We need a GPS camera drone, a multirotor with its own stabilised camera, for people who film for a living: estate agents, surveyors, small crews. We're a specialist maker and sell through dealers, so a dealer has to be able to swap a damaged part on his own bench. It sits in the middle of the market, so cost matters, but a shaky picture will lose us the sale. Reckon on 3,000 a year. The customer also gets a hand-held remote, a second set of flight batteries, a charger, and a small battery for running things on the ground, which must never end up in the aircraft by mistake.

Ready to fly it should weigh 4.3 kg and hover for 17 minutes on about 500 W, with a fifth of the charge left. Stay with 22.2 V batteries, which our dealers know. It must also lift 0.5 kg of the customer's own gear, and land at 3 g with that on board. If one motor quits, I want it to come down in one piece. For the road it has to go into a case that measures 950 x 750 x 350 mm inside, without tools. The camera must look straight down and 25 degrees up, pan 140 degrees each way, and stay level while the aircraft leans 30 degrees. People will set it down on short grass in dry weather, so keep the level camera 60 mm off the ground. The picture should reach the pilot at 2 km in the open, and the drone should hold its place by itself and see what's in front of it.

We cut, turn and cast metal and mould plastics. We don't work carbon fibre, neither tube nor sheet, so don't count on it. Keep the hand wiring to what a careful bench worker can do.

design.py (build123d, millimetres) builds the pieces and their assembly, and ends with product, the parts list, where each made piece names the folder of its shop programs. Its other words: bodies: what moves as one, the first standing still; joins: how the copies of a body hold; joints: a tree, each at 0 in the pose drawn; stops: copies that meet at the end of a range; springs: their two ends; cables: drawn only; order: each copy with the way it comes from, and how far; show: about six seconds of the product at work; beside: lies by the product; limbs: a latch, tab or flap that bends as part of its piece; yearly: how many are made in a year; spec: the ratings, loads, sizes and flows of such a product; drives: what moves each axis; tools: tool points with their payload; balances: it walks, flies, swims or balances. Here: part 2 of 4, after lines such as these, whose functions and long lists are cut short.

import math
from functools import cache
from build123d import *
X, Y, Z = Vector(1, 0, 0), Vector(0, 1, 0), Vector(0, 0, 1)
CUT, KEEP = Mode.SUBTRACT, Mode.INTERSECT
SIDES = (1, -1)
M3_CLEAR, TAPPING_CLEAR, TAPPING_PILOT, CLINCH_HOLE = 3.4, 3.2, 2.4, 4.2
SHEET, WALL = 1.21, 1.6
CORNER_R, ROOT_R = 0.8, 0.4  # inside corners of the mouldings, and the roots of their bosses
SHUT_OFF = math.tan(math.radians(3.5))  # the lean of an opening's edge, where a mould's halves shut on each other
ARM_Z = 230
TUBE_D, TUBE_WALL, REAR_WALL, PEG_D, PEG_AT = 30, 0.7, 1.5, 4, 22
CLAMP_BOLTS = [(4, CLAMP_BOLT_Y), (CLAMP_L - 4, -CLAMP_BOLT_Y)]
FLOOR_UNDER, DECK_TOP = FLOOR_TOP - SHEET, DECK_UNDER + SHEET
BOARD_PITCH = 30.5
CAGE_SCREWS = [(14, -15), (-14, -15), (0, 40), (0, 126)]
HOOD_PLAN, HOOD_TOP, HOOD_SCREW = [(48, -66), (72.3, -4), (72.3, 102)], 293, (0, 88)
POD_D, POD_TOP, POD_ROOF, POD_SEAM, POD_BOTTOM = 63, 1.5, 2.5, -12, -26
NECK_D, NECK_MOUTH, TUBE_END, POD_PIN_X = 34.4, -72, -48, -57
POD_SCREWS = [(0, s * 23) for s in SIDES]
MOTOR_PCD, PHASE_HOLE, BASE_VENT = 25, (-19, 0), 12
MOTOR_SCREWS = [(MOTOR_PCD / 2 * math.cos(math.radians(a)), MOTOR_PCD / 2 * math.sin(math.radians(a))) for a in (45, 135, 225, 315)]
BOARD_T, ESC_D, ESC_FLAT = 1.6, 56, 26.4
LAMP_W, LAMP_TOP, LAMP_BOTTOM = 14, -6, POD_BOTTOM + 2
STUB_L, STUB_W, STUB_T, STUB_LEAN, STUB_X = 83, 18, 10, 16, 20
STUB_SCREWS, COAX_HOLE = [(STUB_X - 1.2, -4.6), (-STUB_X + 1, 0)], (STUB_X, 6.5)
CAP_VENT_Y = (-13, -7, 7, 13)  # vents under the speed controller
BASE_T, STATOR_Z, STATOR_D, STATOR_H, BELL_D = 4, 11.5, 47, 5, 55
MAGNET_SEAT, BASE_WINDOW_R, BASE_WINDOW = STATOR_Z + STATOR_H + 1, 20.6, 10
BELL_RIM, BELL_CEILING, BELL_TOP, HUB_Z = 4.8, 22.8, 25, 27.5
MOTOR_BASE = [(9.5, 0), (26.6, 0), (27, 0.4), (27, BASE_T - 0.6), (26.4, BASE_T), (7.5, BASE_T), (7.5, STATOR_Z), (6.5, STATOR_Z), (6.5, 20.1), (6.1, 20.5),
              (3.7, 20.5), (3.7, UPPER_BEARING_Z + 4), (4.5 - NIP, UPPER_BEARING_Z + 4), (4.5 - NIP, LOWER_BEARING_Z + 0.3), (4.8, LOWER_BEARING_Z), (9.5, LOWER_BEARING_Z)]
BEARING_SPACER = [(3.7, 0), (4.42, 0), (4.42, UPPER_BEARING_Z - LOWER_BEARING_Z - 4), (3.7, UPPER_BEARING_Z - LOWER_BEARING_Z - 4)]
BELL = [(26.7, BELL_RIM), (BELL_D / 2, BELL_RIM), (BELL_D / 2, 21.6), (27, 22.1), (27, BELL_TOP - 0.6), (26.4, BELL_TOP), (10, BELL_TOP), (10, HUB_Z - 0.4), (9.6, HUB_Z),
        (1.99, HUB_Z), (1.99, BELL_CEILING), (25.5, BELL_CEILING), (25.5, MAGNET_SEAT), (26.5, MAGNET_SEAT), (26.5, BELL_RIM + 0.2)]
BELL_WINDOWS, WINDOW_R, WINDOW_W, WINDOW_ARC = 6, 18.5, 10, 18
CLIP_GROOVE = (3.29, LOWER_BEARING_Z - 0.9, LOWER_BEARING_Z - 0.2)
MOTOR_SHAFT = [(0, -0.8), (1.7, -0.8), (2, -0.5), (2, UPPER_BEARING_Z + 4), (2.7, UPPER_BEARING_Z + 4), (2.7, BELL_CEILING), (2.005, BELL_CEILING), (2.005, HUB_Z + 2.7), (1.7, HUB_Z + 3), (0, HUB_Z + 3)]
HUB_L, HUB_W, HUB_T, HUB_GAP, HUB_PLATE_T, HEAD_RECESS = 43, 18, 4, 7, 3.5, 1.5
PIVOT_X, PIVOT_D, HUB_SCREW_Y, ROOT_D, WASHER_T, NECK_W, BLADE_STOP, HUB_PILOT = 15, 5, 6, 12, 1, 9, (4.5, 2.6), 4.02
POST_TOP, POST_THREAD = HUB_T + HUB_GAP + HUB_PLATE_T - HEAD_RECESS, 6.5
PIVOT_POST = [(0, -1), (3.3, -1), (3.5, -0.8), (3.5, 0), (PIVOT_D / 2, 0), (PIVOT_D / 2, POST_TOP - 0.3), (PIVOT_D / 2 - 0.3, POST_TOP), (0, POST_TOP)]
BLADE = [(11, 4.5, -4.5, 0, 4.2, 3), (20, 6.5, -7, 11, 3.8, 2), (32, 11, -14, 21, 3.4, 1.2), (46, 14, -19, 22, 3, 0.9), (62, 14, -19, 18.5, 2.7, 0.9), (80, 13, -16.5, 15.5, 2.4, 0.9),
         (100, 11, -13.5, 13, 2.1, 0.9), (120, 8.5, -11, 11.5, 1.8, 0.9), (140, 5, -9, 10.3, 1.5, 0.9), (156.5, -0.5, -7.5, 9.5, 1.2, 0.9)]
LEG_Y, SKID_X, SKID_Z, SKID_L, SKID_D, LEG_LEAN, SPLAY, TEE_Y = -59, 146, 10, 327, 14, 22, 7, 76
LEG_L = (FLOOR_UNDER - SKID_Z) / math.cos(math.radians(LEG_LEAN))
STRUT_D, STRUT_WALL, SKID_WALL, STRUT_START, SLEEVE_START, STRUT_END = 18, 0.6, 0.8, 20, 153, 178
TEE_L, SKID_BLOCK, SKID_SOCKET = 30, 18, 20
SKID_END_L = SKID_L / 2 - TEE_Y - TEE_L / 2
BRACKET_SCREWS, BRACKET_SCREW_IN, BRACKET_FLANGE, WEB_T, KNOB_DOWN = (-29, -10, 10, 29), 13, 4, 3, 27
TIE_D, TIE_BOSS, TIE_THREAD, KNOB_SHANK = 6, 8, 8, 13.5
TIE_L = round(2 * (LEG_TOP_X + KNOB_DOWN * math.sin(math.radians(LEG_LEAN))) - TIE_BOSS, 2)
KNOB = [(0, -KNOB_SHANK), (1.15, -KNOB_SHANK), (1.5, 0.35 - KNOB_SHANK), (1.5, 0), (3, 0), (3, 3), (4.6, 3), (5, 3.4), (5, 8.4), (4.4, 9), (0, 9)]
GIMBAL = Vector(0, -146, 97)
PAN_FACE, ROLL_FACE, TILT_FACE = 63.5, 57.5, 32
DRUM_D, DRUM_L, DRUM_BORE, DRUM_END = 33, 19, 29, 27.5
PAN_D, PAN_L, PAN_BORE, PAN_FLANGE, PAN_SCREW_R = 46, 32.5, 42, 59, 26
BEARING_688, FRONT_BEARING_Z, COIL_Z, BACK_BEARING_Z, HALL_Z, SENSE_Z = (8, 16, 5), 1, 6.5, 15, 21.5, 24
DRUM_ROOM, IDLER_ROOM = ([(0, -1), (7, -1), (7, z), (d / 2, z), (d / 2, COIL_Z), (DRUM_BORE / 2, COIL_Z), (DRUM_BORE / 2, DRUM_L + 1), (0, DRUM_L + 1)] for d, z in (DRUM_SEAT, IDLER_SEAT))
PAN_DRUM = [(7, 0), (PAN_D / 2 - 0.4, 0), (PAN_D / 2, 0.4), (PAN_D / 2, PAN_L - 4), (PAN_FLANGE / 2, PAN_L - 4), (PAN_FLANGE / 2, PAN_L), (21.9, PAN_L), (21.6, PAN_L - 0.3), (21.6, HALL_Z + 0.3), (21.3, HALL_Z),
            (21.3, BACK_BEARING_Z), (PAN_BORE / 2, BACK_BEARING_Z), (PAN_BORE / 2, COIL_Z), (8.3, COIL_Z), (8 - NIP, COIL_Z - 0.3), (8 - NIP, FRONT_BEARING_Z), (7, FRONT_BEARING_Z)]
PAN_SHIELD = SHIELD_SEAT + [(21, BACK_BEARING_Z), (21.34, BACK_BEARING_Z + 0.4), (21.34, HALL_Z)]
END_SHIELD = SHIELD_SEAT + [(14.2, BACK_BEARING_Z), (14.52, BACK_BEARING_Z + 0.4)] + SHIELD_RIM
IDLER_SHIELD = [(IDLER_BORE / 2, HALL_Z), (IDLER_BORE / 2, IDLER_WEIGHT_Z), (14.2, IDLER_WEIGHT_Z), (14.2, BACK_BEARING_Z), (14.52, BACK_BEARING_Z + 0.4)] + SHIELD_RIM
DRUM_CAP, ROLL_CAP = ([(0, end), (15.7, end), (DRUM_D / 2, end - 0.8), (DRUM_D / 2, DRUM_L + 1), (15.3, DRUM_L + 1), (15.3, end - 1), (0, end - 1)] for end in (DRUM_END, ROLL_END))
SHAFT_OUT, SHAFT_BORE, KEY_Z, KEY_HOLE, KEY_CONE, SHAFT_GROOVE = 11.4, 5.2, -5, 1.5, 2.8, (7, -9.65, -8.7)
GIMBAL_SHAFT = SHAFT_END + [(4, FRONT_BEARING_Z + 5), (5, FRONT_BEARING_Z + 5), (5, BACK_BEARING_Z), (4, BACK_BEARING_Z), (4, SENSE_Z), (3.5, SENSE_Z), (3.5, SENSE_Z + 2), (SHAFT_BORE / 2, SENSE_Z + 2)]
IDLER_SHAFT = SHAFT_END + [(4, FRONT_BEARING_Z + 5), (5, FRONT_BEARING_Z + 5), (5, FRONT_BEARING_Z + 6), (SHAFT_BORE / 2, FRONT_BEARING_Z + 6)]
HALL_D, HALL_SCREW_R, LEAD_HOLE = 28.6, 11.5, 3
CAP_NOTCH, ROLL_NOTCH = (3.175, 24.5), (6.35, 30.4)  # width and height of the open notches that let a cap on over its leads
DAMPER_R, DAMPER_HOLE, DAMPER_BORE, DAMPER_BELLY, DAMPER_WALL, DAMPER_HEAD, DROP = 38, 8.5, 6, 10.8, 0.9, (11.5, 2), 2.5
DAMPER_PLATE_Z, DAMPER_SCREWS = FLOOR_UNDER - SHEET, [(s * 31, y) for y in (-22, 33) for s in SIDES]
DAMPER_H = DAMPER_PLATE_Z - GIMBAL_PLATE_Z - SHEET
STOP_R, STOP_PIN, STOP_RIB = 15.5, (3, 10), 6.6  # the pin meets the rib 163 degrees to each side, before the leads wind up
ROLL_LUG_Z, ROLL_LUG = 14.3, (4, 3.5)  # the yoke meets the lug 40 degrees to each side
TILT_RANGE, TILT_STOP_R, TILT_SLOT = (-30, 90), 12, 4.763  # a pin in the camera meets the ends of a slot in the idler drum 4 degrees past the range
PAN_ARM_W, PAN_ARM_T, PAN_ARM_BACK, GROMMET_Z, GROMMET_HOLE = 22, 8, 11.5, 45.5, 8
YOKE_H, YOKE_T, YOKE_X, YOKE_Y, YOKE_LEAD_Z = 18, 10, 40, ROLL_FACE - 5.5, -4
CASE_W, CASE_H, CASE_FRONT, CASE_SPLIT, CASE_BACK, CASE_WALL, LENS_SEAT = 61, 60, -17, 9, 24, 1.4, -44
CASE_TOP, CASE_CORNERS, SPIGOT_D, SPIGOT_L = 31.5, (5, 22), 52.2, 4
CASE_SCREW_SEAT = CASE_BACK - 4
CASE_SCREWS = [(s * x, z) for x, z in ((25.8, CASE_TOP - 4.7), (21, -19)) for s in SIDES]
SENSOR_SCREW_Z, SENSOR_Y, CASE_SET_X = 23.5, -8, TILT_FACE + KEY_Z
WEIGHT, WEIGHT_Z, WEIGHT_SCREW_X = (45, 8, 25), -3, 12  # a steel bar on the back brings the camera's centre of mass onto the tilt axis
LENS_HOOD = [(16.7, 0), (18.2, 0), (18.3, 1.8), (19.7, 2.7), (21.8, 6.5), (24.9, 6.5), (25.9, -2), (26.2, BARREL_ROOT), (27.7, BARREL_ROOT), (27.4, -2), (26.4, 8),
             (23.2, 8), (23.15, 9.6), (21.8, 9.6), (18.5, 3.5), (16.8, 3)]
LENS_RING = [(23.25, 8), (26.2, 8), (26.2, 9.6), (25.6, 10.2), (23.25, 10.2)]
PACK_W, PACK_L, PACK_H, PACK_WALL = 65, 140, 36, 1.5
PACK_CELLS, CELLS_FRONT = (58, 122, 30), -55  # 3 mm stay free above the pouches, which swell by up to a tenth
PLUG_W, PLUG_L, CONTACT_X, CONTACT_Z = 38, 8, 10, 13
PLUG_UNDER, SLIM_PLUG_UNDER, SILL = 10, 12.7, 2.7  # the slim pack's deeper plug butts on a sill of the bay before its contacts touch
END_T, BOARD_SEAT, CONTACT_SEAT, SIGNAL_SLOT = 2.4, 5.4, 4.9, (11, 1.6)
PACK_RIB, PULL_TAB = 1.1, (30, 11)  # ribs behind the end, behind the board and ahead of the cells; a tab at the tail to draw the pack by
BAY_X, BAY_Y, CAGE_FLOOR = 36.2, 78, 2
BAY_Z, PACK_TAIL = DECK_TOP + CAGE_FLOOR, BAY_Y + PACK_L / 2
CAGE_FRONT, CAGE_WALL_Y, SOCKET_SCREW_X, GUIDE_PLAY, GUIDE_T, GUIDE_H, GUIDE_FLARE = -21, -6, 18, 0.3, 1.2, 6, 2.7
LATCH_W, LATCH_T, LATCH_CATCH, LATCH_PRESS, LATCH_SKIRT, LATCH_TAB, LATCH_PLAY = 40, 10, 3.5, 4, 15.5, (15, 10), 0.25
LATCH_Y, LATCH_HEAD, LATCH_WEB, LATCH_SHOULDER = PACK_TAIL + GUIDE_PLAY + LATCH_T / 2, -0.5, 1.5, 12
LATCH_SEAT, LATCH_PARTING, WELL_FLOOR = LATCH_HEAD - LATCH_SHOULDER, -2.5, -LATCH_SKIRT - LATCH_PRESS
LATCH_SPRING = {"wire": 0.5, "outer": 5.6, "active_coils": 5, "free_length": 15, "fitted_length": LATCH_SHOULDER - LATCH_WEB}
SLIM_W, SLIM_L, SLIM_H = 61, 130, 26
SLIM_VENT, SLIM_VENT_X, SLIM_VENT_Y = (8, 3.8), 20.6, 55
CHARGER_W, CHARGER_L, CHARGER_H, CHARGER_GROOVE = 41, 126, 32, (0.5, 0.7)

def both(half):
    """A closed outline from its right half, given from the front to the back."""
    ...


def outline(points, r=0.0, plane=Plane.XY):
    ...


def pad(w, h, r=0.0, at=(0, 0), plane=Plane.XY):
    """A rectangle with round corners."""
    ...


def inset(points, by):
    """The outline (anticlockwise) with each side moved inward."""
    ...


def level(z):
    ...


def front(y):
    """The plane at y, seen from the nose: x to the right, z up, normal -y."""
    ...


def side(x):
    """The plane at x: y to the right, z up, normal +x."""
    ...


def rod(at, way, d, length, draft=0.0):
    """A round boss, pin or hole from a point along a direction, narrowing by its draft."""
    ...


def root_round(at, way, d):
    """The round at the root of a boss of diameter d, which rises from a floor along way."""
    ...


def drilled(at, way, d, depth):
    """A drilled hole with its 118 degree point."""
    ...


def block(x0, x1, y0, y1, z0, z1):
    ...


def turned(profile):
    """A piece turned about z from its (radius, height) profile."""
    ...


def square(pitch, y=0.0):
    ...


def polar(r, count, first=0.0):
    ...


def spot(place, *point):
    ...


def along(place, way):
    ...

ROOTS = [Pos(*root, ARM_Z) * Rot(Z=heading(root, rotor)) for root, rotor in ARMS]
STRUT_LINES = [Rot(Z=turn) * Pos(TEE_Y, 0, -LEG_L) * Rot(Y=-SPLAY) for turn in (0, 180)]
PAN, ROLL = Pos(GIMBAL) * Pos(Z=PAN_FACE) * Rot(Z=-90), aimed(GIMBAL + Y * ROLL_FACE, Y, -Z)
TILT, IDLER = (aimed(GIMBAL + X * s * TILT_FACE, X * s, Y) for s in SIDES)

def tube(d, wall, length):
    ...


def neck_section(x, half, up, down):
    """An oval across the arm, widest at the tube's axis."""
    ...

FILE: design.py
def pod_room(wall=WALL):
    with BuildPart() as room:
        add(rod((0, 0, POD_TOP - POD_ROOF * wall / WALL), -Z, POD_D - 2 * wall - 1.2, -POD_SEAM + 2, -0.7))
        fillet(room.faces().sort_by(Axis.Z)[-1].edges(), CORNER_R)
    return room.part


def pod_throat(more=0.0):
    """The way from the tube into the cup."""
    with BuildPart() as throat:
        rows = ((TUBE_END, 0, 14.4, 14.4, 14.4), (-33, -2, 14, 1, 7.8), (-22, -2, 13.8, 0.8, 7.6))
        add(Solid.make_loft([Pos(Z=z) * neck_section(x, half + more, up + more, down + more) for x, z, half, up, down in rows], ruled=True))
    return throat.part


def lamp_half(z):
    """Half the lamp's width at a height: it is widest at the seam."""
    return LAMP_W / 2 + 0.3 - abs(z - POD_SEAM) * SHUT_OFF


def lamp_notch(z, way, more=0.0):
    """The lamp's opening, from its sill or lintel at z to the seam."""
    half = lamp_half(z) + 0.1 + more
    return Solid.extrude(outline(both([(half, z - way * more), (half + 40 * SHUT_OFF, z + way * 40)]), 2, side(24)), X * 40)


@cache
def make_pod():
    r = NECK_D / 2
    with BuildPart() as pod:
        revolve(outline([(0, POD_SEAM), (POD_D / 2 - 0.25, POD_SEAM), (POD_D / 2, 0), (POD_D / 2 - POD_TOP, POD_TOP), (0, POD_TOP)], plane=Plane.XZ), Axis.Z)
        add(Solid.make_loft([neck_section(*row) for row in ((NECK_MOUTH, r - 0.4, r - 0.4, r - 0.4), (TUBE_END + 1.5, r, r, r), (-31.8, r - 0.6, POD_TOP - 0.2, -POD_SEAM - 0.2), (-22, r - 0.6, POD_TOP - 0.2, -POD_SEAM - 0.2))], ruled=True))
        add(rod((POD_PIN_X, 0, -TUBE_D / 2 - 4.5), Z, 8, 6, -2))
        add([pod_room(), pod_throat(), rod((TUBE_END, 0, 0), -X, TUBE_D + 0.15, 30), lamp_notch(LAMP_TOP + 0.1, -1)], mode=CUT)
        add([rod((x, y, POD_SEAM), Z, 6, -POD_SEAM, -1) for x, y in POD_SCREWS])
        add([rod((x, y, POD_SEAM), Z, TAPPING_PILOT + 0.05, 11.5, 0.5) for x, y in POD_SCREWS], mode=CUT)
        add(rod((*PHASE_HOLE, POD_TOP), Z, BASE_VENT - 0.2, BASE_T + 0.5, 1))  # a collar that clocks the motor and guards its leads
        add([rod((POD_PIN_X, 0, -TUBE_D), Z, TAPPING_CLEAR, TUBE_D), rod((*PHASE_HOLE, POD_TOP + BASE_T + 0.5), -Z, 8.4, BASE_T + POD_ROOF + 0.5, 1)], mode=CUT)
        with BuildSketch(level(POD_TOP)):
            Circle(4.5)
            with Locations(MOTOR_SCREWS):
                Circle(M3_CLEAR / 2)
        extrude(amount=-POD_ROOF, mode=CUT)
    return pod.part


def cap_room(wall=WALL):
    with BuildPart() as room:
        add(rod((0, 0, POD_SEAM), -Z, POD_D - 0.5 - 2 * wall, POD_SEAM - POD_BOTTOM - 2 * wall / WALL, 2))
        fillet(room.faces().sort_by(Axis.Z)[0].edges(), CORNER_R)
    return room.part


def cap_wells(more=0.0):
    return [rod((x, y, POD_SEAM - BOARD_T - 2 + more), -Z, 6 + 2 * more, 12, -1) for x, y in POD_SCREWS]


def make_pod_cap():
    with BuildPart() as cap:
        add(rod((0, 0, POD_SEAM), -Z, POD_D - 0.5, POD_SEAM - POD_BOTTOM, 2))
        fillet(cap.faces().sort_by(Axis.Z)[0].edges(), 1.5)
        add([cap_room(), lamp_notch(LAMP_BOTTOM + 0.1, 1)], mode=CUT)
        add([rod((x, y, POD_SEAM - BOARD_T), -Z, 8.6, POD_SEAM - POD_BOTTOM - BOARD_T - 1, -1) for x, y in POD_SCREWS])
        add([root_round((x, y, POD_BOTTOM + 2), Z, 8.95) for x, y in POD_SCREWS])
        add(cap_wells() + [rod((x, y, POD_SEAM), -Z, TAPPING_CLEAR, 5) for x, y in POD_SCREWS], mode=CUT)
        add([rod((x, y, POD_BOTTOM), Z, TAPPING_CLEAR, 3) for x, y in STUB_SCREWS + [COAX_HOLE]], mode=CUT)
        with BuildSketch(level(POD_BOTTOM)):
            with Locations([(0, y) for y in CAP_VENT_Y]):
                SlotOverall(16, 2.5)
        extrude(amount=3, mode=CUT)
    return cap.part


def make_lamp_lens():
    """Its own z points out along the arm; two ears stand behind the pod's wall."""
    height, middle = LAMP_TOP - LAMP_BOTTOM - 0.2, (LAMP_TOP + LAMP_BOTTOM) / 2 + 0.1
    with BuildPart() as lens:
        with BuildSketch(level(-0.6)) as face:
            add(outline(both([(lamp_half(z), z - middle) for z in (middle - height / 2, POD_SEAM, middle + height / 2)])))
            levels = face.vertices().group_by(Axis.Y)
            fillet(levels[0] + levels[-1], 2)
        extrude(amount=6.1, taper=1.2)
        chamfer(lens.faces().sort_by(Axis.Z)[-1].edges(), 1.2)
        extrude(pad(LAMP_W + 3, height - 3, 1, plane=level(-0.6)), 1.1)
        extrude(pad(LAMP_W - 4.4, height - 6, 1, plane=level(-0.6)), 3.8, taper=2, mode=CUT)
    return lens.part


def stub_x(z):
    return STUB_X + z * math.tan(math.radians(STUB_LEAN))


def stub_pockets(more=0.0):
    """The slot for the antenna strip and the groove for its lead, open to one side."""
    def slot(top, bottom, half, depth):
        return extrude_free(outline([(stub_x(top) - half, top), (stub_x(bottom) - half, bottom), (stub_x(bottom) + half, bottom), (stub_x(top) + half, top)], plane=front(STUB_W / 2)), depth, 1)
    return [slot(more - 10, 5 - STUB_L - more, 2.6 + more, STUB_W - 3 + more), slot(1, -16, 2.5 + more, STUB_W / 2 + 0.6 + more)]


def extrude_free(face, depth, draft):
    return Solid.extrude_taper(face, face.normal_at() * depth, draft)


def make_antenna_stub():
    half = STUB_T / 2
    knee, bottom = (-8, -19), -STUB_L
    with BuildPart() as stub:
        post = [(stub_x(1) - half, 1), (stub_x(bottom) - half + 1.5, bottom + 1), (stub_x(bottom) + half - 2, bottom), (stub_x(bottom + 4) + half, bottom + 4), (stub_x(1) + half, 1)]
        brace = [(-STUB_X - 3.2, 1), (-STUB_X - 2.4, -8), (knee[0] - 1.5, knee[1] - 2), (stub_x(-27), -28), (stub_x(-23), -23.5), (knee[0] + 1, knee[1] + 1.8), (-STUB_X + 4.4, -8), (-STUB_X + 4.8, 1)]
        for face in (outline(post, plane=Plane.XZ), -outline(post, plane=Plane.XZ)):
            extrude(face, STUB_W / 2, taper=1.5)
        for face in (outline(brace, plane=Plane.XZ), -outline(brace, plane=Plane.XZ)):
            extrude(face, 3.5, taper=1.5)
        add([block(-40, 40, -20, 20, 0, 5), *stub_pockets()], mode=CUT)
        add([rod((x, y, 0), -Z, TAPPING_PILOT, 8.5) for x, y in STUB_SCREWS], mode=CUT)
    return stub.part


# ---------------------------------------------------------------- motors and propellers

def make_motor_base():
    with BuildPart() as base:
        add(turned(MOTOR_BASE))
        add([rod((x, y, 0), Z, 3, BASE_T) for x, y in MOTOR_SCREWS] + [rod((x, y, 0), Z, BASE_VENT, BASE_T) for x, y in polar(-PHASE_HOLE[0], 4)], mode=CUT)
        add([rod((x, y, 0), Z, BASE_WINDOW, BASE_T) for x, y in polar(BASE_WINDOW_R, 4, 45)], mode=CUT)
    return base.part


def make_bearing_spacer():
    return turned(BEARING_SPACER)


def bell_windows():
    with BuildSketch() as windows:
        for k in range(BELL_WINDOWS):
            SlotArc(Edge.make_circle(WINDOW_R, start_angle=360 * k / BELL_WINDOWS - WINDOW_ARC / 2, end_angle=360 * k / BELL_WINDOWS + WINDOW_ARC / 2), WINDOW_W)
    return windows.sketch


def make_motor_bell():
    with BuildPart() as bell:
        add(turned(BELL))
        extrude(Pos(Z=BELL_CEILING) * bell_windows(), BELL_TOP - BELL_CEILING, dir=Z, mode=CUT)
        add([rod((0, s * HUB_SCREW_Y, BELL_CEILING), Z, 3, HUB_Z - BELL_CEILING) for s in SIDES], mode=CUT)
    return bell.part


def make_motor_shaft():
    d, low, high = CLIP_GROOVE
    with BuildPart() as shaft:
        add(turned(MOTOR_SHAFT))
        add(turned([(d / 2, low), (3, low), (3, high), (d / 2, high)]), mode=CUT)
    return shaft.part


def hub_casting():
    with BuildPart() as hub:
        extrude(pad(HUB_L, HUB_W, 7), HUB_T, taper=2)
        extrude(pad(6.4, HUB_W - 0.5, 1.5, plane=level(HUB_T)), HUB_GAP, taper=1.5)
        for a in SIDES:
            for b in SIDES:
                extrude(pad(*BLADE_STOP, 0.6, (a * (PIVOT_X - NECK_W / 2 - BLADE_STOP[0] / 2), b * (HUB_W / 2 - 1.7)), level(HUB_T)), HUB_GAP, taper=1.5)
        add([rod((0, s * HUB_SCREW_Y, HUB_T + HUB_GAP), -Z, M3_CLEAR + 0.1, HUB_T + HUB_GAP, 0.8) for s in SIDES] + [rod((0, 0, 0), Z, HUB_PILOT - 0.4, HUB_T + HUB_GAP, 0.8)], mode=CUT)
    return hub.part


def make_hub():
    with BuildPart() as hub:
        add(hub_casting())
        add([rod((s * PIVOT_X, 0, 0), Z, PIVOT_D - 0.02, HUB_T) for s in SIDES] + [rod((0, 0, 0), Z, HUB_PILOT, HUB_T + HUB_GAP)], mode=CUT)
    return hub.part


def make_pivot_post():
    with BuildPart() as post:
        add(turned(PIVOT_POST))
        add([drilled((0, 0, POST_TOP), -Z, 2.5, POST_THREAD + 1.5), rod((0, 0, POST_TOP), -Z, 3, POST_THREAD)], mode=CUT)
    return post.part


def hub_plate_casting():
    with BuildPart() as plate:
        extrude(pad(HUB_L, HUB_W + 1, 7), HUB_PLATE_T, taper=3)
        fillet(plate.faces().sort_by(Axis.Z)[-1].edges(), 0.8)
        for x, y, d, head in [(s * PIVOT_X, 0, PIVOT_D - 0.6, 6.3) for s in SIDES] + [(0, s * HUB_SCREW_Y, 3.2, 5.9) for s in SIDES]:
            add([rod((x, y, 0), Z, d, HUB_PLATE_T), rod((x, y, HUB_PLATE_T - HEAD_RECESS), Z, head, HEAD_RECESS, -3)], mode=CUT)
    return plate.part


def make_hub_plate():
    with BuildPart() as plate:
        add(hub_plate_casting())
        add([rod((s * PIVOT_X, 0, 0), Z, PIVOT_D + 0.02, HUB_PLATE_T) for s in SIDES], mode=CUT)
    return plate.part


def aerofoil(x, lead, trail, pitch, thick, edge):
    rise, hump = math.tan(math.radians(pitch)), 0.5 if pitch == 0 else 0.78
    point = lambda y, up: Vector(x, y, y * rise + up)
    top = Edge.make_spline([point(lead, edge / 2), point(0.6 * lead + 0.4 * trail, max(thick * hump, edge / 2 + 0.1)), point(trail, edge / 2)])
    under = Edge.make_spline([point(trail, -edge / 2), point(0.6 * lead + 0.4 * trail, -max(thick * (1 - hump), edge / 2 + 0.02)), point(lead, -edge / 2)])
    return Wire([top, Edge.make_line(top @ 1, under @ 0), under, Edge.make_line(under @ 1, top @ 0)])


@cache
def make_left_blade():
    """For a rotor that turns anticlockwise, seen from above."""
    half = HUB_GAP / 2 - WASHER_T
    with BuildPart() as blade:
        add(Solid.make_loft([aerofoil(*row) for row in BLADE]))
        extrude(Face(aerofoil(*BLADE[0])), BLADE[0][0] - 1, dir=-X)
        add([rod((0, 0, 0), Z * s, ROOT_D, half, 2) for s in SIDES])
        add(rod((0, 0, -half), Z, PIVOT_D + 0.2, 2 * half), mode=CUT)
    return blade.part


def make_right_blade():
    with BuildPart() as blade:
        add(make_left_blade().mirror(Plane.XZ))
    return blade.part


# ---------------------------------------------------------------- legs: x along the skid, z up the plane of the struts, y outward

UP = Vector(0, math.sin(math.radians(LEG_LEAN)), math.cos(math.radians(LEG_LEAN)))
OUT = UP.cross(X)
BRACKET_TOP, KNOB_SEAT = Plane(origin=(0, 0, 0), x_dir=X, z_dir=UP), -Z * KNOB_DOWN


def sleeve_cores(more=0.0):
    """What the two slides core out of each sleeve, from above and from below."""
    upper, lower = [], []
    for line in STRUT_LINES:
        joint = spot(line, 0, 0, STRUT_END + 3).Z
        upper.append(rod((spot(line, 0, 0, STRUT_END + 20).X, 0, joint), Z, 17 + 2 * more, 50, -2.6))
        lower.append(rod((spot(line, 0, 0, SLEEVE_START + 16).X, 0, joint), -Z, 14.2 + 2 * more, 34, -0.6))
    return upper, lower


@cache
def bracket_casting():
    reach = spot(STRUT_LINES[0], 0, 0, LEG_L).X
    with BuildPart() as boss:
        add([rod(KNOB_SEAT, Y * s, 10, 8, 2) for s in SIDES])
        add(rod(KNOB_SEAT - OUT * TIE_BOSS / 2, OUT, 30, TIE_BOSS), mode=KEEP)
    with BuildPart() as bracket:
        extrude(outline(both([(reach - 22, -36), (reach + 5, -48), (reach, 8)]), plane=Plane.XZ), WEB_T / 2, both=True)
        extrude(outline(both([(reach - 15, -20), (reach - 4, -10), (reach - 2, 0)]), plane=BRACKET_TOP.offset(-BRACKET_FLANGE)), BRACKET_FLANGE + 1)
        fillet(bracket.edges(Select.NEW).filter_by(Axis.X).sort_by(Axis.Z)[0], WEB_T / 2)
        extrude(pad(2 * reach - 8, 2.4, 0, (0, -34.6), Plane.XZ), 6, taper=2)
        fillet(bracket.edges(Select.NEW).sort_by(Axis.Z)[-1], CORNER_R)
        add([rod(spot(line, 0, 0, SLEEVE_START), along(line, Z), STRUT_D + 4, 80, -2.6) for line in STRUT_LINES])
        add(boss.part)
        split(bisect_by=BRACKET_TOP, keep=Keep.BOTTOM)
        add([core for cores in sleeve_cores() for core in cores] + [rod(KNOB_SEAT - Y * 8, Y, 2, 16)], mode=CUT)
    return bracket.part


def make_leg_bracket():
    with BuildPart() as bracket:
        add(bracket_casting())
        add([drilled(spot(line, 0, 0, SLEEVE_START), along(line, Z), STRUT_D + 0.1, STRUT_END - SLEEVE_START) for line in STRUT_LINES], mode=CUT)
        add([rod(X * x - OUT * BRACKET_SCREW_IN, -UP, M3_CLEAR, BRACKET_FLANGE) for x in BRACKET_SCREWS] + [rod(KNOB_SEAT - OUT * TIE_BOSS, OUT, M3_CLEAR, 2 * TIE_BOSS)], mode=CUT)
    return bracket.part


def make_thumb_screw():
    return turned(KNOB)


def make_leg_tie():
    with BuildPart() as tie:
        add(rod((-TIE_L / 2, 0, 0), X, TIE_D, TIE_L))
        for s in SIDES:
            add([drilled((s * TIE_L / 2, 0, 0), -X * s, 2.5, TIE_THREAD + 2), rod((s * TIE_L / 2, 0, 0), -X * s, 3, TIE_THREAD)], mode=CUT)
    return tie.part


def make_strut():
    return tube(STRUT_D, STRUT_WALL, STRUT_END - STRUT_START)


def make_skid_tube():
    return tube(SKID_D, SKID_WALL, SKID_L - 2 * (SKID_END_L - SKID_SOCKET))


def side_pocket(floor, draft):
    """Cored out toward -y from its floor, whose edge is rounded."""
    with BuildPart() as pocket:
        extrude(floor, 12, taper=-draft)
        fillet(pocket.faces().sort_by(Axis.Y)[-1].edges(), CORNER_R)
    return pocket.part


def make_skid_tee():
    line = Rot(Y=-SPLAY)
    spigot = STRUT_D / 2 - STRUT_WALL - 0.06
    with BuildPart() as tee:
        add(rod((-TEE_L / 2, 0, 0), X, SKID_BLOCK, TEE_L))
        add(line * turned([(0, 0), (8.6, 0), (8.8, 6), (11, 11), (STRUT_D / 2 + 0.3, STRUT_START), (spigot, STRUT_START), (spigot, STRUT_START + 21), (spigot - 1, STRUT_START + 22), (0, STRUT_START + 22)]))
        add(rod((-TEE_L, 0, 0), X, SKID_D + 0.12, 2 * TEE_L), mode=CUT)
        for s in SIDES:
            for z, wide, tall in ((14.2, 13, 8), (STRUT_START + 6, 9, 8), (STRUT_START + 16, 9, 8)):
                add(line * Rot(Z=90 - 90 * s) * side_pocket(pad(wide, tall, 1.5, (0, z), front(-1.1)), 2), mode=CUT)
    return tee.part


def make_skid_end():
    half, tip = SKID_BLOCK / 2, SKID_END_L
    with BuildPart() as end:
        profile = outline([(-1, -half), (tip - 3, -half), (tip, 3 - half), (tip, half - 1), (tip - 1, half), (-1, half)], plane=Plane.XZ)
        for face in (profile, -profile):
            extrude(face, half, taper=1)
        add([block(-5, 0, -20, 20, -20, 20), rod((0, 0, 0), X, SKID_D + 0.12, SKID_SOCKET)], mode=CUT)
        for s in SIDES:
            for x, w, h in ((35, 24, 12), (tip - 13, 18, 9)):
                add(Rot(X=90 - 90 * s) * side_pocket(pad(w, h, 2.5, (x, 0), front(-1)), 1.5), mode=CUT)
        extrude(pad(14, 8, 2, (tip - 16, 0), level(half - 2)), 3, taper=-2, mode=CUT)
        add(rod((tip - 13, 0, 2 - half), -Z, 10.4, 3), mode=CUT)
    return end.part


# ---------------------------------------------------------------- gimbal: links are drawn about the point where the axes cross

def make_gimbal_plate():
    with BuildPart() as plate:
        with BuildSketch():
            add(outline(polar(DAMPER_R + 10.5, 4), 7.5))
            with Locations(polar(DAMPER_R, 4)):
                Circle(DAMPER_HOLE / 2, mode=CUT)
            with Locations(polar(PAN_SCREW_R, 4)):
                Circle(1.2, mode=CUT)
            with Locations(square(BOARD_PITCH)):
                Circle(CLINCH_HOLE / 2, mode=CUT)
            Circle(12, mode=CUT)
        extrude(amount=SHEET)
    return plate.part


def make_damper_plate():
    """The dampers are buttoned into it on the bench; four screws from below then hold the whole gimbal."""
    with BuildPart() as plate:
        with BuildSketch():
            with Locations(polar(DAMPER_R, 4)):
                Circle(7.5)
            add(pad(72, 66, 5, (0, 5.5)))
            add(pad(18, 2 * DAMPER_R))
            add(pad(50, 50, 3), mode=CUT)
            with Locations(polar(DAMPER_R, 4)):
                Circle(DAMPER_HOLE / 2, mode=CUT)
            with Locations(DAMPER_SCREWS):
                Circle(M3_CLEAR / 2, mode=CUT)
        extrude(amount=SHEET)
    return plate.part


def damper_room(more=0.0):
    """The bore, which swells inside the balloon; z = 0 is its widest point."""
    end, neck, r = DAMPER_H / 2 + SHEET + DAMPER_HEAD[1] + more, DAMPER_H / 2 - 1.6, DAMPER_BORE / 2 + more
    with BuildPart() as room:
        with BuildSketch(Plane.XZ):
            with BuildLine():
                ThreePointArc((r, -neck), (DAMPER_BELLY / 2 - DAMPER_WALL + more, 0), (r, neck))
                Polyline((r, neck), (r, end), (0, end), (0, -end), (r, -end), (r, -neck))
            make_face()
        revolve(axis=Axis.Z)
    return room.part

def make_damper():
    """A balloon with a groove for each plate."""
    h, neck, head = DAMPER_H / 2, DAMPER_HOLE / 2, DAMPER_HEAD[0] / 2
    collar = [(DAMPER_BORE / 2 + DAMPER_WALL + 0.1, h - 1.6), (head, h - 1), (head, h), (neck, h), (neck, h + SHEET), (head, h + SHEET), (head, h + SHEET + 0.8), (neck, h + SHEET + DAMPER_HEAD[1]), (0, h + SHEET + DAMPER_HEAD[1])]
    with BuildPart() as damper:
        with BuildSketch(Plane.XZ):
            with BuildLine():
                Polyline(collar + [(r, -z) for r, z in reversed(collar)])
                ThreePointArc((collar[0][0], -collar[0][1]), (DAMPER_BELLY / 2, 0), collar[0])
            make_face()
        revolve(axis=Axis.Z)
        add(damper_room(), mode=CUT)
    return damper.part


def make_pan_drum():
    with BuildPart() as drum:
        add(turned(PAN_DRUM))
        add([rod((x, y, PAN_L - 4), Z, 2, 4) for x, y in polar(PAN_SCREW_R, 4)] + [rod((-STOP_R, 0, 0), Z, STOP_PIN[0], COIL_Z)], mode=CUT)
    return drum.part


def shield(profile):
    with BuildPart() as disc:
        add(turned(profile))
        add([rod((s * HALL_SCREW_R, 0, BACK_BEARING_Z), Z, 2, HALL_Z - BACK_BEARING_Z) for s in SIDES], mode=CUT)
        add(rod((0, HALL_SCREW_R, BACK_BEARING_Z), Z, LEAD_HOLE, HALL_Z - BACK_BEARING_Z), mode=CUT)
    return disc.part


def make_pan_shield():
    return shield(PAN_SHIELD)


def make_end_shield():
    return shield(END_SHIELD)


def make_idler_shield():
    return turned(IDLER_SHIELD)


def drum_cap(profile, notch):
    width, z = notch
    with BuildPart() as cap:
        add(turned(profile))
        with BuildSketch(side(DRUM_D / 2 - 4)):
            SlotCenterPoint((0, DRUM_L), (0, z), width)
        extrude(amount=5, mode=CUT)
    return cap.part


def make_drum_cap():
    return drum_cap(DRUM_CAP, CAP_NOTCH)


def make_roll_cap():
    """Deeper than the others: two leads turn into the shaft under it."""
    return drum_cap(ROLL_CAP, ROLL_NOTCH)


def keyed_shaft(profile):
    with BuildPart() as shaft:
        add(turned(profile))
        add([rod((0, 0, KEY_Z), X, KEY_HOLE, 5), Solid.make_cone(KEY_CONE / 2, 0, KEY_CONE / 2, Plane(origin=(4, 0, KEY_Z), z_dir=-X))], mode=CUT)
    return shaft.part


def make_gimbal_shaft():
    d, low, high = SHAFT_GROOVE
    with BuildPart() as shaft:
        add(keyed_shaft(GIMBAL_SHAFT))
        add(ring(d, 10, low, high), mode=CUT)
    return shaft.part


def make_idler_shaft():
    return keyed_shaft(IDLER_SHAFT)


def drum_core(place, more=0.0):
    """A drum's room as cast, with stock on the seats."""
    steps = [(6.3, -1), (6.5, FRONT_BEARING_Z + 0.3), (7.4, FRONT_BEARING_Z + 0.3), (7.7, COIL_Z + 0.3), (13.7, COIL_Z + 0.3), (14.2, DRUM_L + 1)]
    return place * turned([(0, -1 - more)] + [(r + more, z - more) for r, z in steps] + [(0, DRUM_L + 1 - more)])


ROLL_DRUM = Pos(-GIMBAL) * ROLL
TILT_DRUMS = [Pos(-GIMBAL) * place for place in (TILT, IDLER)]
PAN_ARM_TOP = PAN_FACE - 0.5
PAN_ARM_UNDER = Plane(origin=(0, 0, PAN_ARM_TOP - PAN_ARM_T), x_dir=X, z_dir=(0, math.tan(math.radians(1)), 1))


def pan_arm_pockets():
    """What is cored out from above (the stop pin's race and the bridge) and from behind (the post)."""
    floor = level(PAN_ARM_TOP - PAN_ARM_T + 2)
    with BuildPart() as above:
        add(rod(floor.origin, Z, 2 * STOP_R + 10, PAN_ARM_T, -3))
        add(rod(floor.origin, Z, 2 * STOP_R - 10, PAN_ARM_T, 3), mode=CUT)
        extrude(pad(STOP_RIB, PAN_D, 0, (0, -PAN_D / 2), floor), PAN_ARM_T, taper=3, mode=CUT)
        extrude(pad(PAN_ARM_W - 5, ROLL_FACE - 7.5, 2, (0, ROLL_FACE / 2 + 12.25), floor), PAN_ARM_T, taper=-3)
    with BuildPart() as behind:
        extrude(-pad(PAN_ARM_W - 5.5, 33, 2, (0, 35), front(ROLL_FACE + 2)), PAN_ARM_BACK, taper=-3)
    return above.part, behind.part


@cache
def pan_arm_casting():
    with BuildPart() as bridge:
        add(rod((0, 0, PAN_ARM_TOP - PAN_ARM_T - 2), Z, PAN_D + 0.2, PAN_ARM_T + 2, 1.5))
        extrude(pad(PAN_ARM_W + 0.1, ROLL_FACE + PAN_ARM_BACK - 0.1, 0, (0, (ROLL_FACE + PAN_ARM_BACK - 0.1) / 2), level(PAN_ARM_TOP - PAN_ARM_T - 2)), PAN_ARM_T + 2, taper=1.5)
        split(bisect_by=PAN_ARM_UNDER, keep=Keep.TOP)
    with BuildPart() as post:
        extrude(-pad(PAN_ARM_W, PAN_ARM_TOP, 0, (0, PAN_ARM_TOP / 2), front(ROLL_FACE)), PAN_ARM_BACK, taper=1.5)
        split(bisect_by=PAN_ARM_UNDER, keep=Keep.BOTTOM)
    with BuildPart() as arm:
        add([bridge.part, post.part, rod((0, ROLL_FACE, 0), Y, DRUM_D + 0.6, DRUM_L, 1)])
        extrude(-pad(6, 2, 0.4, (0, 0.5 - DRUM_D / 2), front(ROLL_FACE)), 2.8)  # a pad for the gate
        add(rod((0, ROLL_FACE, ROLL_LUG_Z), -Y, *ROLL_LUG, 2))
        add([*pan_arm_pockets(), drum_core(ROLL_DRUM), rod((0, ROLL_FACE - 1, GROMMET_Z), Y, GROMMET_HOLE, 5), rod((0, 0, PAN_ARM_TOP), -Z, 7.4, PAN_ARM_T + 1, 1.5)], mode=CUT)
    return arm.part


def make_pan_arm():
    middle = PAN_FACE + KEY_Z
    with BuildPart() as arm:
        add(pan_arm_casting())
        add([ROLL_DRUM * turned(DRUM_ROOM), rod((0, 0, 50), Z, 8.02, 15), rod((0, 0, middle), -Y, 3, 11), rod((0, -11, middle), -Y, 3.2, 14)], mode=CUT)
    return arm.part


def yoke_line(half):
    """The right half of the yoke's plan, so far to each side of its centre line."""
    corner = half * math.tan(math.radians(22.5))
    return [(YOKE_X + half, YOKE_Y - 10 + corner), (YOKE_X - 10 + corner, YOKE_Y + half)], [(YOKE_X - 10 - corner, YOKE_Y - half), (YOKE_X - half, YOKE_Y - 10 - corner)]


def yoke_grooves(more=0.0):
    half = YOKE_T / 2 - 2 + more
    outer, inner = yoke_line(half)
    plan = [(YOKE_X + half, 18 - more)] + outer + [(7.5 - more, YOKE_Y + half), (7.5 - more, YOKE_Y - half)] + inner + [(YOKE_X - half, 18 - more)]
    return [extrude_free(outline([(s * x, y) for x, y in plan], 0, level(-YOKE_H / 2 - 1)), YOKE_H - 1 + more, 2) for s in SIDES]


def yoke_notches(more=0.0):
    """Where a lead enters each groove beside the hub, and leaves it for the drum's cap; open below."""
    def notch(at, width, plane):
        half = width / 2 + more
        return Solid.extrude(outline([(at + x, z) for x, z in both([(half + 0.4, -YOKE_H / 2 - 1), (half, YOKE_LEAD_Z + 2 + more)])], plane=plane), plane.z_dir * (YOKE_T / 2 + 1))
    return [notch(s * 19, 14, front(YOKE_Y)) for s in SIDES] + [notch(27, 10, side(x)) for x in (YOKE_X, -YOKE_X - YOKE_T / 2 - 1)]


def tilt_slot():
    """About the tilt axis, in the plane of the camera's side."""
    with BuildSketch() as slot:
        SlotArc(Edge.make_circle(TILT_STOP_R, start_angle=180 + TILT_RANGE[0], end_angle=180 + TILT_RANGE[1]), TILT_SLOT)
    return slot.sketch


@cache
def yoke_casting():
    outer, inner = yoke_line(YOKE_T / 2)
    plan = both(inner + [(YOKE_X - YOKE_T / 2, 12), (YOKE_X + YOKE_T / 2, 12)] + outer)
    with BuildPart() as yoke:
        for face in (outline(plan), -outline(plan)):
            extrude(face, YOKE_H / 2, taper=1.5)
        add([place * turned([(0, 0), (7, 0), (DRUM_D / 2, 0.7), (DRUM_D / 2, DRUM_L), (0, DRUM_L)]) for place in TILT_DRUMS])
        add(yoke_grooves() + yoke_notches() + [drum_core(place) for place in TILT_DRUMS] + [rod((0, YOKE_Y + 6, 0), -Y, 7.4, 12, 1.5)], mode=CUT)
    return yoke.part


def make_yoke():
    with BuildPart() as yoke:
        add(yoke_casting())
        add([place * turned(room) for place, room in zip(TILT_DRUMS, (DRUM_ROOM, IDLER_ROOM))] + [rod((0, YOKE_Y - 6, 0), Y, 8.02, 12), rod((0, ROLL_FACE + KEY_Z, 0), -Z, 3, YOKE_H)], mode=CUT)
        extrude(side(-TILT_FACE) * tilt_slot(), COIL_Z, dir=-X, mode=CUT)
        add([rod((s * CASE_SET_X, YOKE_Y - 6, 0), Y, 3.4, 12) for s in SIDES], mode=CUT)
    return yoke.part


def case_section(wall=0.0):
    """The camera's section at the seam: square shoulders, a round belly."""
    face = pad(CASE_W - 2 * wall, CASE_H - 2 * wall, 0, (0, CASE_TOP - CASE_H / 2), front(CASE_SPLIT))
    for end, r in zip((-1, 0), CASE_CORNERS):
        face = face.fillet_2d(r - wall, face.vertices().group_by(Axis.Z)[end])
    return face


def case_room(wall=CASE_WALL):
    with BuildPart() as room:
        extrude(case_section(wall), CASE_SPLIT - CASE_FRONT - wall, taper=1.4)
        add(rod((0, CASE_FRONT + 3, 0), -Y, SPIGOT_D + 0.2 - 2 * wall, SPIGOT_L + 3, 1.4))
    return room.part


@cache
def case_casting():
    with BuildPart() as posts:
        add([rod((x + math.copysign(0.7, x), CASE_SPLIT, z + math.copysign(0.7, z)), -Y, 6.6, CASE_SPLIT - LENS_SEAT, -0.8) for x, z in CASE_SCREWS])
        for s in SIDES:
            extrude(pad(6.4, 12, 1, (s * (CASE_SET_X - 0.4), 0), front(CASE_SPLIT)), CASE_SPLIT - LENS_SEAT, taper=-0.8)
            extrude(pad(5, 12, 1, (0, s * (SENSOR_SCREW_Z + 3.5)), front(SENSOR_Y)), SENSOR_Y - LENS_SEAT, taper=-0.8)
        add(case_room(CASE_WALL / 2), mode=KEEP)
    with BuildPart() as case:
        extrude(case_section(), CASE_SPLIT - CASE_FRONT, taper=1.2)
        add(rod((0, CASE_FRONT, 0), -Y, SPIGOT_D, SPIGOT_L, 1.2))
        add(case_room(), mode=CUT)
        add(posts.part)
    return case.part


def make_camera_case():
    with BuildPart() as case:
        add(case_casting())
        add(rod((-CASE_W, 0, 0), X, 8.02, 2 * CASE_W), mode=CUT)
        add([rod((s * CASE_SET_X, CASE_SPLIT, 0), -Y, 3, CASE_SPLIT) for s in SIDES] + [rod((0, -TILT_STOP_R, 0), -X, STOP_PIN[0], CASE_W)], mode=CUT)
        for at in [(x, CASE_SPLIT, z) for x, z in CASE_SCREWS] + [(0, SENSOR_Y, s * SENSOR_SCREW_Z) for s in SIDES]:
            add([drilled(at, -Y, 1.6, 8), rod(at, -Y, 2, 6)], mode=CUT)
    return case.part


def back_room(wall=CASE_WALL):
    with BuildPart() as room:
        add(extrude_free(-case_section(wall), CASE_BACK - CASE_SPLIT - wall, 2))
        fillet(room.faces().sort_by(Axis.Y)[-1].edges(), CORNER_R)
    return room.part


def back_wells(more=0.0):
    return [rod((x, CASE_SCREW_SEAT - more, z), Y, 4.2 + 2 * more, 6, -2) for x, z in CASE_SCREWS]


def weight_pilots(more=0.0):
    return [rod((s * WEIGHT_SCREW_X, CASE_BACK, WEIGHT_Z), -Y, TAPPING_PILOT + 0.05 + 2 * more, 9, 0.5) for s in SIDES]


def make_camera_back():
    depth = CASE_BACK - CASE_SPLIT
    with BuildPart() as posts:
        add([rod((x + math.copysign(0.4, x), CASE_SPLIT, z + math.copysign(0.4, z)), Y, 7.2, depth - 0.7, -1) for x, z in CASE_SCREWS])
        extrude(-case_section(CASE_WALL / 2), depth, taper=2, mode=KEEP)
    with BuildPart() as back:
        extrude(-case_section(), depth, taper=2)
        add(back_room(), mode=CUT)
        add([posts.part, *(rod((s * WEIGHT_SCREW_X, CASE_BACK - 1, WEIGHT_Z), -Y, 5.6, 8, 1) for s in SIDES)])
        add([root_round((s * WEIGHT_SCREW_X, CASE_BACK - CASE_WALL, WEIGHT_Z), -Y, 5.6) for s in SIDES])
        add(back_wells() + weight_pilots() + [rod((x, CASE_SPLIT, z), Y, 2.7, depth, 0.6) for x, z in CASE_SCREWS], mode=CUT)
    return back.part


def make_counterweight():
    length, thick, tall = WEIGHT
    with BuildPart() as weight:
        Box(length, thick, tall)
        add([rod((s * WEIGHT_SCREW_X, -thick, 0), Y, TAPPING_CLEAR, 2 * thick) for s in SIDES], mode=CUT)
    return weight.part


def make_lens_hood():
    """The barrel and the hood in it are one light moulding, as they stand far ahead of the tilt axis."""
    return turned(LENS_HOOD)


def make_lens_ring():
    return turned(LENS_RING)


# ---------------------------------------------------------------- packs, bay and charger

def trough(width, length, height, bevel, wall=0.0, open_end=0.0):
    """Half a box with bevelled long edges, standing on its seam; with a wall, the room inside."""
    with BuildPart() as half:
        extrude(pad(width - 2 * wall, length - 2 * wall + open_end, 0, (0, -open_end / 2)), height - wall, taper=1)
        edges = half.faces().sort_by(Axis.Z)[-1].edges()
        chamfer(edges.filter_by(Axis.Y), bevel - 0.6 * wall)
        if wall:
            fillet(half.edges() - half.faces().sort_by(Axis.Z)[0].edges(), CORNER_R)
    return half.part


def locating_ribs(inner, tall):
    """Two ribs on one wall of a trough, which stand past the seam into the other half."""
    rib = [(inner - 1.3, -1.5), (inner - 0.1, -1.5), (inner - 0.1, 0), (inner + 0.5, 0), (inner + 0.5, tall), (inner - 1.5, tall + 3)]
    return [Solid.extrude(outline(rib, plane=front(y)), -Y * 1.2) for y in (-40, 45)]


def pack_vents():
    with BuildSketch(level(PACK_H / 2 + 1)) as vents:
        with Locations([(a * 20, b * (PACK_L / 2 - 13)) for a in SIDES for b in SIDES]):
            SlotOverall(13, 2.6, rotation=90)
    return Compound([Solid.extrude(face, -Z * 3.2) for face in vents.sketch.faces()])


def shell_mouth():
    """What lies before the shell's open end, which leans."""
    edge = [(z * SHUT_OFF - PACK_L / 2, PACK_H / 2 + z) for z in (-PACK_H, 2)]
    return Solid.extrude(outline(edge + [(-PACK_L, z) for _, z in edge[::-1]], plane=side(-PACK_W)), X * 2 * PACK_W)


def make_pack_shell():
    """One moulding is both the upper and the lower half; the ribs of each stand inside the other."""
    floor, mouth = PACK_H / 2 - PACK_WALL, -PACK_L / 2
    with BuildPart() as ribs:
        for y, tall in ((mouth + END_T, 2.5), (mouth + BOARD_SEAT + BOARD_T, 2), (CELLS_FRONT - PACK_RIB - 0.1, 4)):
            extrude(-pad(PACK_W, PACK_RIB, 0, (0, y + PACK_RIB / 2), level(floor + 0.2)), tall + 0.2, taper=0.6)
        add(trough(PACK_W, PACK_L, PACK_H / 2, 3.2, PACK_WALL / 2, 5), mode=KEEP)
    with BuildPart() as shell:
        add(trough(PACK_W, PACK_L, PACK_H / 2, 3.2, open_end=2))
        extrude(pad(PULL_TAB[0], PULL_TAB[1] + 4, 2, (0, (PACK_L + PULL_TAB[1]) / 2 - 2)), PACK_WALL, taper=1)
        extrude(pad(PULL_TAB[0] - 4, 1.5, 0.5, (0, PACK_L / 2 + PULL_TAB[1] - 1), level(PACK_WALL)), 2, taper=1)
        add([trough(PACK_W, PACK_L, PACK_H / 2, 3.2, PACK_WALL, 5), pack_vents(), shell_mouth()], mode=CUT)
        add([ribs.part, *locating_ribs(PACK_W / 2 - PACK_WALL, 13)])
    return shell.part


def pack_mouth(play):
    """The inside of the two shells at the plug's end, about its middle."""
    w, h = PACK_W / 2 - PACK_WALL - play, PACK_H / 2 - PACK_WALL - play
    top = w - h * math.tan(math.radians(1))
    return both([(top - 2.3, -h), (top, 2.3 - h), (w, 0), (top, h - 2.3), (top - 2.3, h)])


def make_pack_end():
    with BuildPart() as end:
        extrude(outline(pack_mouth(0.08), plane=level(-END_T)), END_T)
        extrude(pad(PLUG_W - 3.2, 15, 1, (0, CONTACT_Z - PACK_H / 2)), -3, mode=CUT)
    return end.part


def plug_pockets(tall, more=0.0):
    """What is cored out of the plug from behind."""
    width, (height, y, depth) = PLUG_W - 4 + 2 * more, (6, 12.4, 2.8) if tall else (1.8, -10.1, PLUG_L - 2)
    return [extrude_free(pad(width, 15 + 2 * more, 1), PLUG_L - 4.6 + more, 1), extrude_free(pad(width, height + 2 * more, 0.6, (0, y)), depth + more, 1)]


def plug_casting(top, under, slope):
    """The blue block round the contacts: its own z points out of the pack, its origin lies between the contacts."""
    with BuildPart() as shroud:
        extrude(pad(PLUG_W, top + under, 2, (0, (top - under) / 2)), PLUG_L, taper=1.5)
        if slope:
            extrude(outline([(top + 1, 1), (top + 1, PLUG_L + 1), (top - slope - 1, PLUG_L + 1)], plane=Plane.YZ), PLUG_W, both=True, mode=CUT)
        extrude(pad(PLUG_W - 7, 15, 1, plane=level(PLUG_L - 2.8)), 3, taper=-2, mode=CUT)
        add(plug_pockets(slope > 0), mode=CUT)
        for s in SIDES:
            add(rod((s * CONTACT_X, 0, PLUG_L - 4), -Z, 8, PLUG_L - 4 + END_T, 1))
            add(rod((s * CONTACT_X, 0, -END_T), Z, CONTACT_SEAT - 0.3, 9, 0.55), mode=CUT)
        extrude(pad(*SIGNAL_SLOT, 0.5, plane=level(PLUG_L)), -6, mode=CUT)
    return shroud.part


PACK_PLUG, SLIM_PLUG = (PACK_H - CONTACT_Z - 1.8, PLUG_UNDER, 11), (11.5, SLIM_PLUG_UNDER, 0)


def plug(sizes):
    """The contacts' seats are drilled, so that they grip over their whole length."""
    with BuildPart() as shroud:
        add(plug_casting(*sizes))
        add([rod((s * CONTACT_X, 0, -END_T), Z, CONTACT_SEAT, 9) for s in SIDES], mode=CUT)
    return shroud.part


def make_pack_plug():
    return plug(PACK_PLUG)


def make_slim_plug():
    return plug(SLIM_PLUG)


def slim_skin(wall=0.0):
    """The left half of the slim pack, its own z across the pack."""
    w, h = SLIM_W / 2, SLIM_H
    section = inset([(-5, 0), (w - 11, 0.3), (w, 4), (w, h - 8), (w - 15, h - 0.3), (-5, h + 0.1)], wall)
    with BuildPart() as half:
        extrude(outline([(y, x) for x, y in section], plane=Plane.YZ), SLIM_L / 2, both=True)
        extrude(pad(SLIM_L - 2 * wall, 3 * h), w + 1, taper=1, mode=KEEP)
        if wall:
            fillet(half.edges() - half.faces().sort_by(Axis.Z)[0].edges(), CORNER_R)
    return half.part


def slim_opening(more=0.0):
    half, top = 7.4 + more, PLUG_W / 2 - 2 + more
    return Solid.extrude(outline([(CONTACT_Z + y, z) for y, z in both([(half + top * SHUT_OFF, -1), (half, top)])], plane=side(SLIM_L / 2 - 4)), X * 30)


@cache
def make_slim_left():
    with BuildPart() as shell:
        add(slim_skin())
        add([slim_skin(PACK_WALL), slim_opening()], mode=CUT)
        for s in SIDES:
            extrude(pad(*SLIM_VENT, 0, (s * SLIM_VENT_Y, SLIM_VENT_X), front(SLIM_H)), SLIM_H / 4, mode=CUT)
    return shell.part


def make_slim_right():
    with BuildPart() as shell:
        add(make_slim_left().mirror(Plane.YZ))
    return shell.part


def charger_notch():
    return Solid.extrude(outline(both([(12 + 7 * SHUT_OFF, -1), (12, 6)]), plane=front(CHARGER_L / 2 - 3)), Y * 30)


def make_charger_shell():
    with BuildPart() as shell:
        add(trough(CHARGER_W, CHARGER_L, CHARGER_H / 2, 4.5))
        add([trough(CHARGER_W, CHARGER_L, CHARGER_H / 2, 4.5, WALL), charger_notch()], mode=CUT)
        with BuildSketch():
            Rectangle(CHARGER_W + 2, CHARGER_L + 2)
            Rectangle(CHARGER_W - 2 * CHARGER_GROOVE[0], CHARGER_L - 2 * CHARGER_GROOVE[0], mode=CUT)
        extrude(amount=CHARGER_GROOVE[1], mode=CUT)
        add(locating_ribs(CHARGER_W / 2 - WALL, 11))
    return shell.part


def latch_well(more=0.0):
    """The room for the latch and the notch for its tab, in the cage's coordinates."""
    floor, half, sill = level(CAGE_FLOOR + WELL_FLOOR - more), LATCH_TAB[0] / 2 + 0.5 + more, CAGE_FLOOR + LATCH_PARTING - LATCH_PRESS - 0.5 - more
    with BuildPart() as room:
        extrude(pad(LATCH_W + 2 * more + 0.1, LATCH_T + 2 * more + 0.1, 1, (0, LATCH_Y), floor), 1 - WELL_FLOOR, taper=-0.6)
        fillet(room.faces().sort_by(Axis.Z)[0].edges(), ROOT_R)
        extrude(outline(both([(half, sill), (half + 0.3, CAGE_FLOOR + 1)]), plane=front(LATCH_Y)), LATCH_T, dir=Y)
    return room.part


@cache
def cage_casting():
    """The bay's floor with its front wall, guide ribs that flare at the tail, a post for the hood and a well for the latch."""
    inner, outer = (BAY_X + way * (PACK_W / 2 + GUIDE_PLAY) for way in (-1, 1))
    half, reach, flare = outer + GUIDE_T + 0.1, PACK_TAIL - 0.5, PACK_TAIL - 14
    guides = [[(outer, 12), (outer + GUIDE_T, 12), (outer + GUIDE_T, flare), (outer + GUIDE_T + GUIDE_FLARE, reach - 3), (outer + GUIDE_FLARE, reach - 3), (outer, flare)],
              *([(inner - GUIDE_T, a), (inner, a), (inner, b - 6), (inner - 1.4, b), (inner - 1.4 - GUIDE_T, b), (inner - GUIDE_T, b - 6)] for a, b in ((10, 34), (48, 82)))]
    with BuildPart() as cage:
        with BuildSketch():
            add(outline(both([(24, CAGE_FRONT), (24, CAGE_WALL_Y - 7), (half - 9, CAGE_WALL_Y - 7), (half, 6), (half, flare - 1), (half + GUIDE_FLARE + 1.2, reach)]), 2))
            for s in SIDES:
                add([pad(46, 52, 6, (s * 35, 37)), pad(30, 66, 6, (s * 24, 102))], mode=CUT)
            with Locations([spot(Pos(Z=-ARM_Z) * root, *bolt) for root in ROOTS[2:4] for bolt in CLAMP_BOLTS]):
                Circle(3.6, mode=CUT)
            with Locations(CAGE_SCREWS):
                Circle(M3_CLEAR / 2, mode=CUT)
        extrude(amount=CAGE_FLOOR)
        for s in SIDES:
            extrude(pad(43, 2.8, 0.5, (s * BAY_X, CAGE_WALL_Y - 1.4), level(CAGE_FLOOR)), 20, taper=0.6)
            fillet(cage.edges(Select.LAST).group_by(Axis.Z)[0], ROOT_R)
            extrude(outline(both([(12, 5), (13, 24)]), plane=Plane.XZ).moved(Pos(s * BAY_X, CAGE_WALL_Y + 1, CAGE_FLOOR + 2)), 5, dir=-Y, mode=CUT)
            extrude(pad(20, 1.6, 0.5, (s * BAY_X, BAY_Y - PACK_L / 2 - 1.2), level(CAGE_FLOOR)), SILL, taper=0.6)
            fillet(cage.edges(Select.LAST).group_by(Axis.Z)[0], ROOT_R)
            for guide in guides:
                extrude(outline([(s * x, y) for x, y in guide], plane=level(CAGE_FLOOR)), GUIDE_H, taper=0.6)
            fillet(cage.edges().sort_by_distance((s * outer, BAY_Y, CAGE_FLOOR))[0], ROOT_R)
        extrude(outline(both([(inner, flare - 4), (inner, flare + 1), (0.6, reach - 2)]), plane=level(CAGE_FLOOR)), GUIDE_H, taper=0.6)
        extrude(outline(both([(inner - GUIDE_T, flare - 4.5), (inner - GUIDE_T, flare + 0.8), (0.9, flare + 5.6)]), plane=level(CAGE_FLOOR)), GUIDE_H, taper=-0.6, mode=CUT)
        add(rod((*HOOD_SCREW, CAGE_FLOOR), Z, 5.9, HOOD_TOP - WALL - BAY_Z, 0.5))
        add(rod((*HOOD_SCREW, HOOD_TOP - WALL - DECK_TOP), -Z, TAPPING_PILOT + 0.05, 26, 0.5), mode=CUT)
        rim = pad(LATCH_W + 2 * (LATCH_PLAY + CAGE_FLOOR), LATCH_T + 2 * (LATCH_PLAY + CAGE_FLOOR), 3, (0, LATCH_Y), level(CAGE_FLOOR / 2))
        extrude(rim, CAGE_FLOOR / 2)
        extrude(-rim, CAGE_FLOOR / 2 - WELL_FLOOR, taper=0.6)
        fillet(cage.edges().sort_by_distance((0, LATCH_Y - LATCH_T / 2 - CAGE_FLOOR, 0))[0], CORNER_R)
        add(latch_well(), mode=CUT)
        add(rod((0, LATCH_Y, CAGE_FLOOR + LATCH_SEAT), -Z, 6.4, LATCH_SEAT - WELL_FLOOR, -0.6))
        add(rod((0, LATCH_Y, CAGE_FLOOR + LATCH_SEAT), -Z, TAPPING_PILOT + 0.05, 9, 0.5), mode=CUT)
    return cage.part


def make_battery_cage():
    with BuildPart() as cage:
        add(cage_casting())
        add([rod((s * BAY_X + t * SOCKET_SCREW_X, CAGE_WALL_Y + 1, CAGE_FLOOR + CONTACT_Z), -Y, 2.4, 5) for s in SIDES for t in SIDES], mode=CUT)
    return cage.part


def latch_ramp(under=0.0):
    """What lies above the latch's ramp, or above a face so far under it."""
    half = LATCH_T / 2
    return Solid.extrude(outline([(-half - 1, LATCH_CATCH - under), (1 - half, LATCH_CATCH - under), (half, -0.3 - under), (half + 20, -0.3 - under), (half + 20, 9), (-half - 1, 9)], plane=side(-LATCH_W)), X * 2 * LATCH_W)


def latch_room(more=0.0):
    """The latch is hollow from below, with a web for the spring and the screw's head."""
    with BuildPart() as room:
        extrude(pad(LATCH_W - 3 + 2 * more, LATCH_T - 2.7 + 2 * more, 0.6, plane=level(-LATCH_SKIRT)), LATCH_SKIRT + LATCH_CATCH, taper=0.6)
        add(latch_ramp(1.8 - more), mode=CUT)
        fillet(max(room.faces().filter_by(lambda face: face.normal_at().Z > 0.5), key=lambda face: face.area).edges(), ROOT_R)
        extrude(pad(10 - 2 * more, 2 * LATCH_T, plane=level(LATCH_HEAD - LATCH_WEB + more)), 6, taper=-1, mode=CUT)
    return room.part


def make_pack_latch():
    with BuildPart() as latch:
        waist = pad(LATCH_W, LATCH_T, 1, plane=level(LATCH_PARTING))
        extrude(waist, LATCH_CATCH - LATCH_PARTING, taper=0.6)
        extrude(-waist, LATCH_SKIRT + LATCH_PARTING, taper=0.6)
        chamfer(latch.faces().sort_by(Axis.Z)[0].edges(), 0.3)  # clears the round at the well's floor
        extrude(pad(LATCH_TAB[0], LATCH_TAB[1] + 4, 2, (0, (LATCH_T + LATCH_TAB[1]) / 2 - 2), level(LATCH_PARTING)), LATCH_CATCH, taper=0.6)
        add([latch_ramp(), latch_room(), rod((0, 0, LATCH_HEAD), Z, 7.3, 5, -1), rod((0, 0, LATCH_HEAD), -Z, 4.3, LATCH_WEB)], mode=CUT)
    return latch.part


def make_latch_spring():
    return ring(LATCH_SPRING["outer"] - 2 * LATCH_SPRING["wire"], LATCH_SPRING["outer"], 0, LATCH_SPRING["fitted_length"])
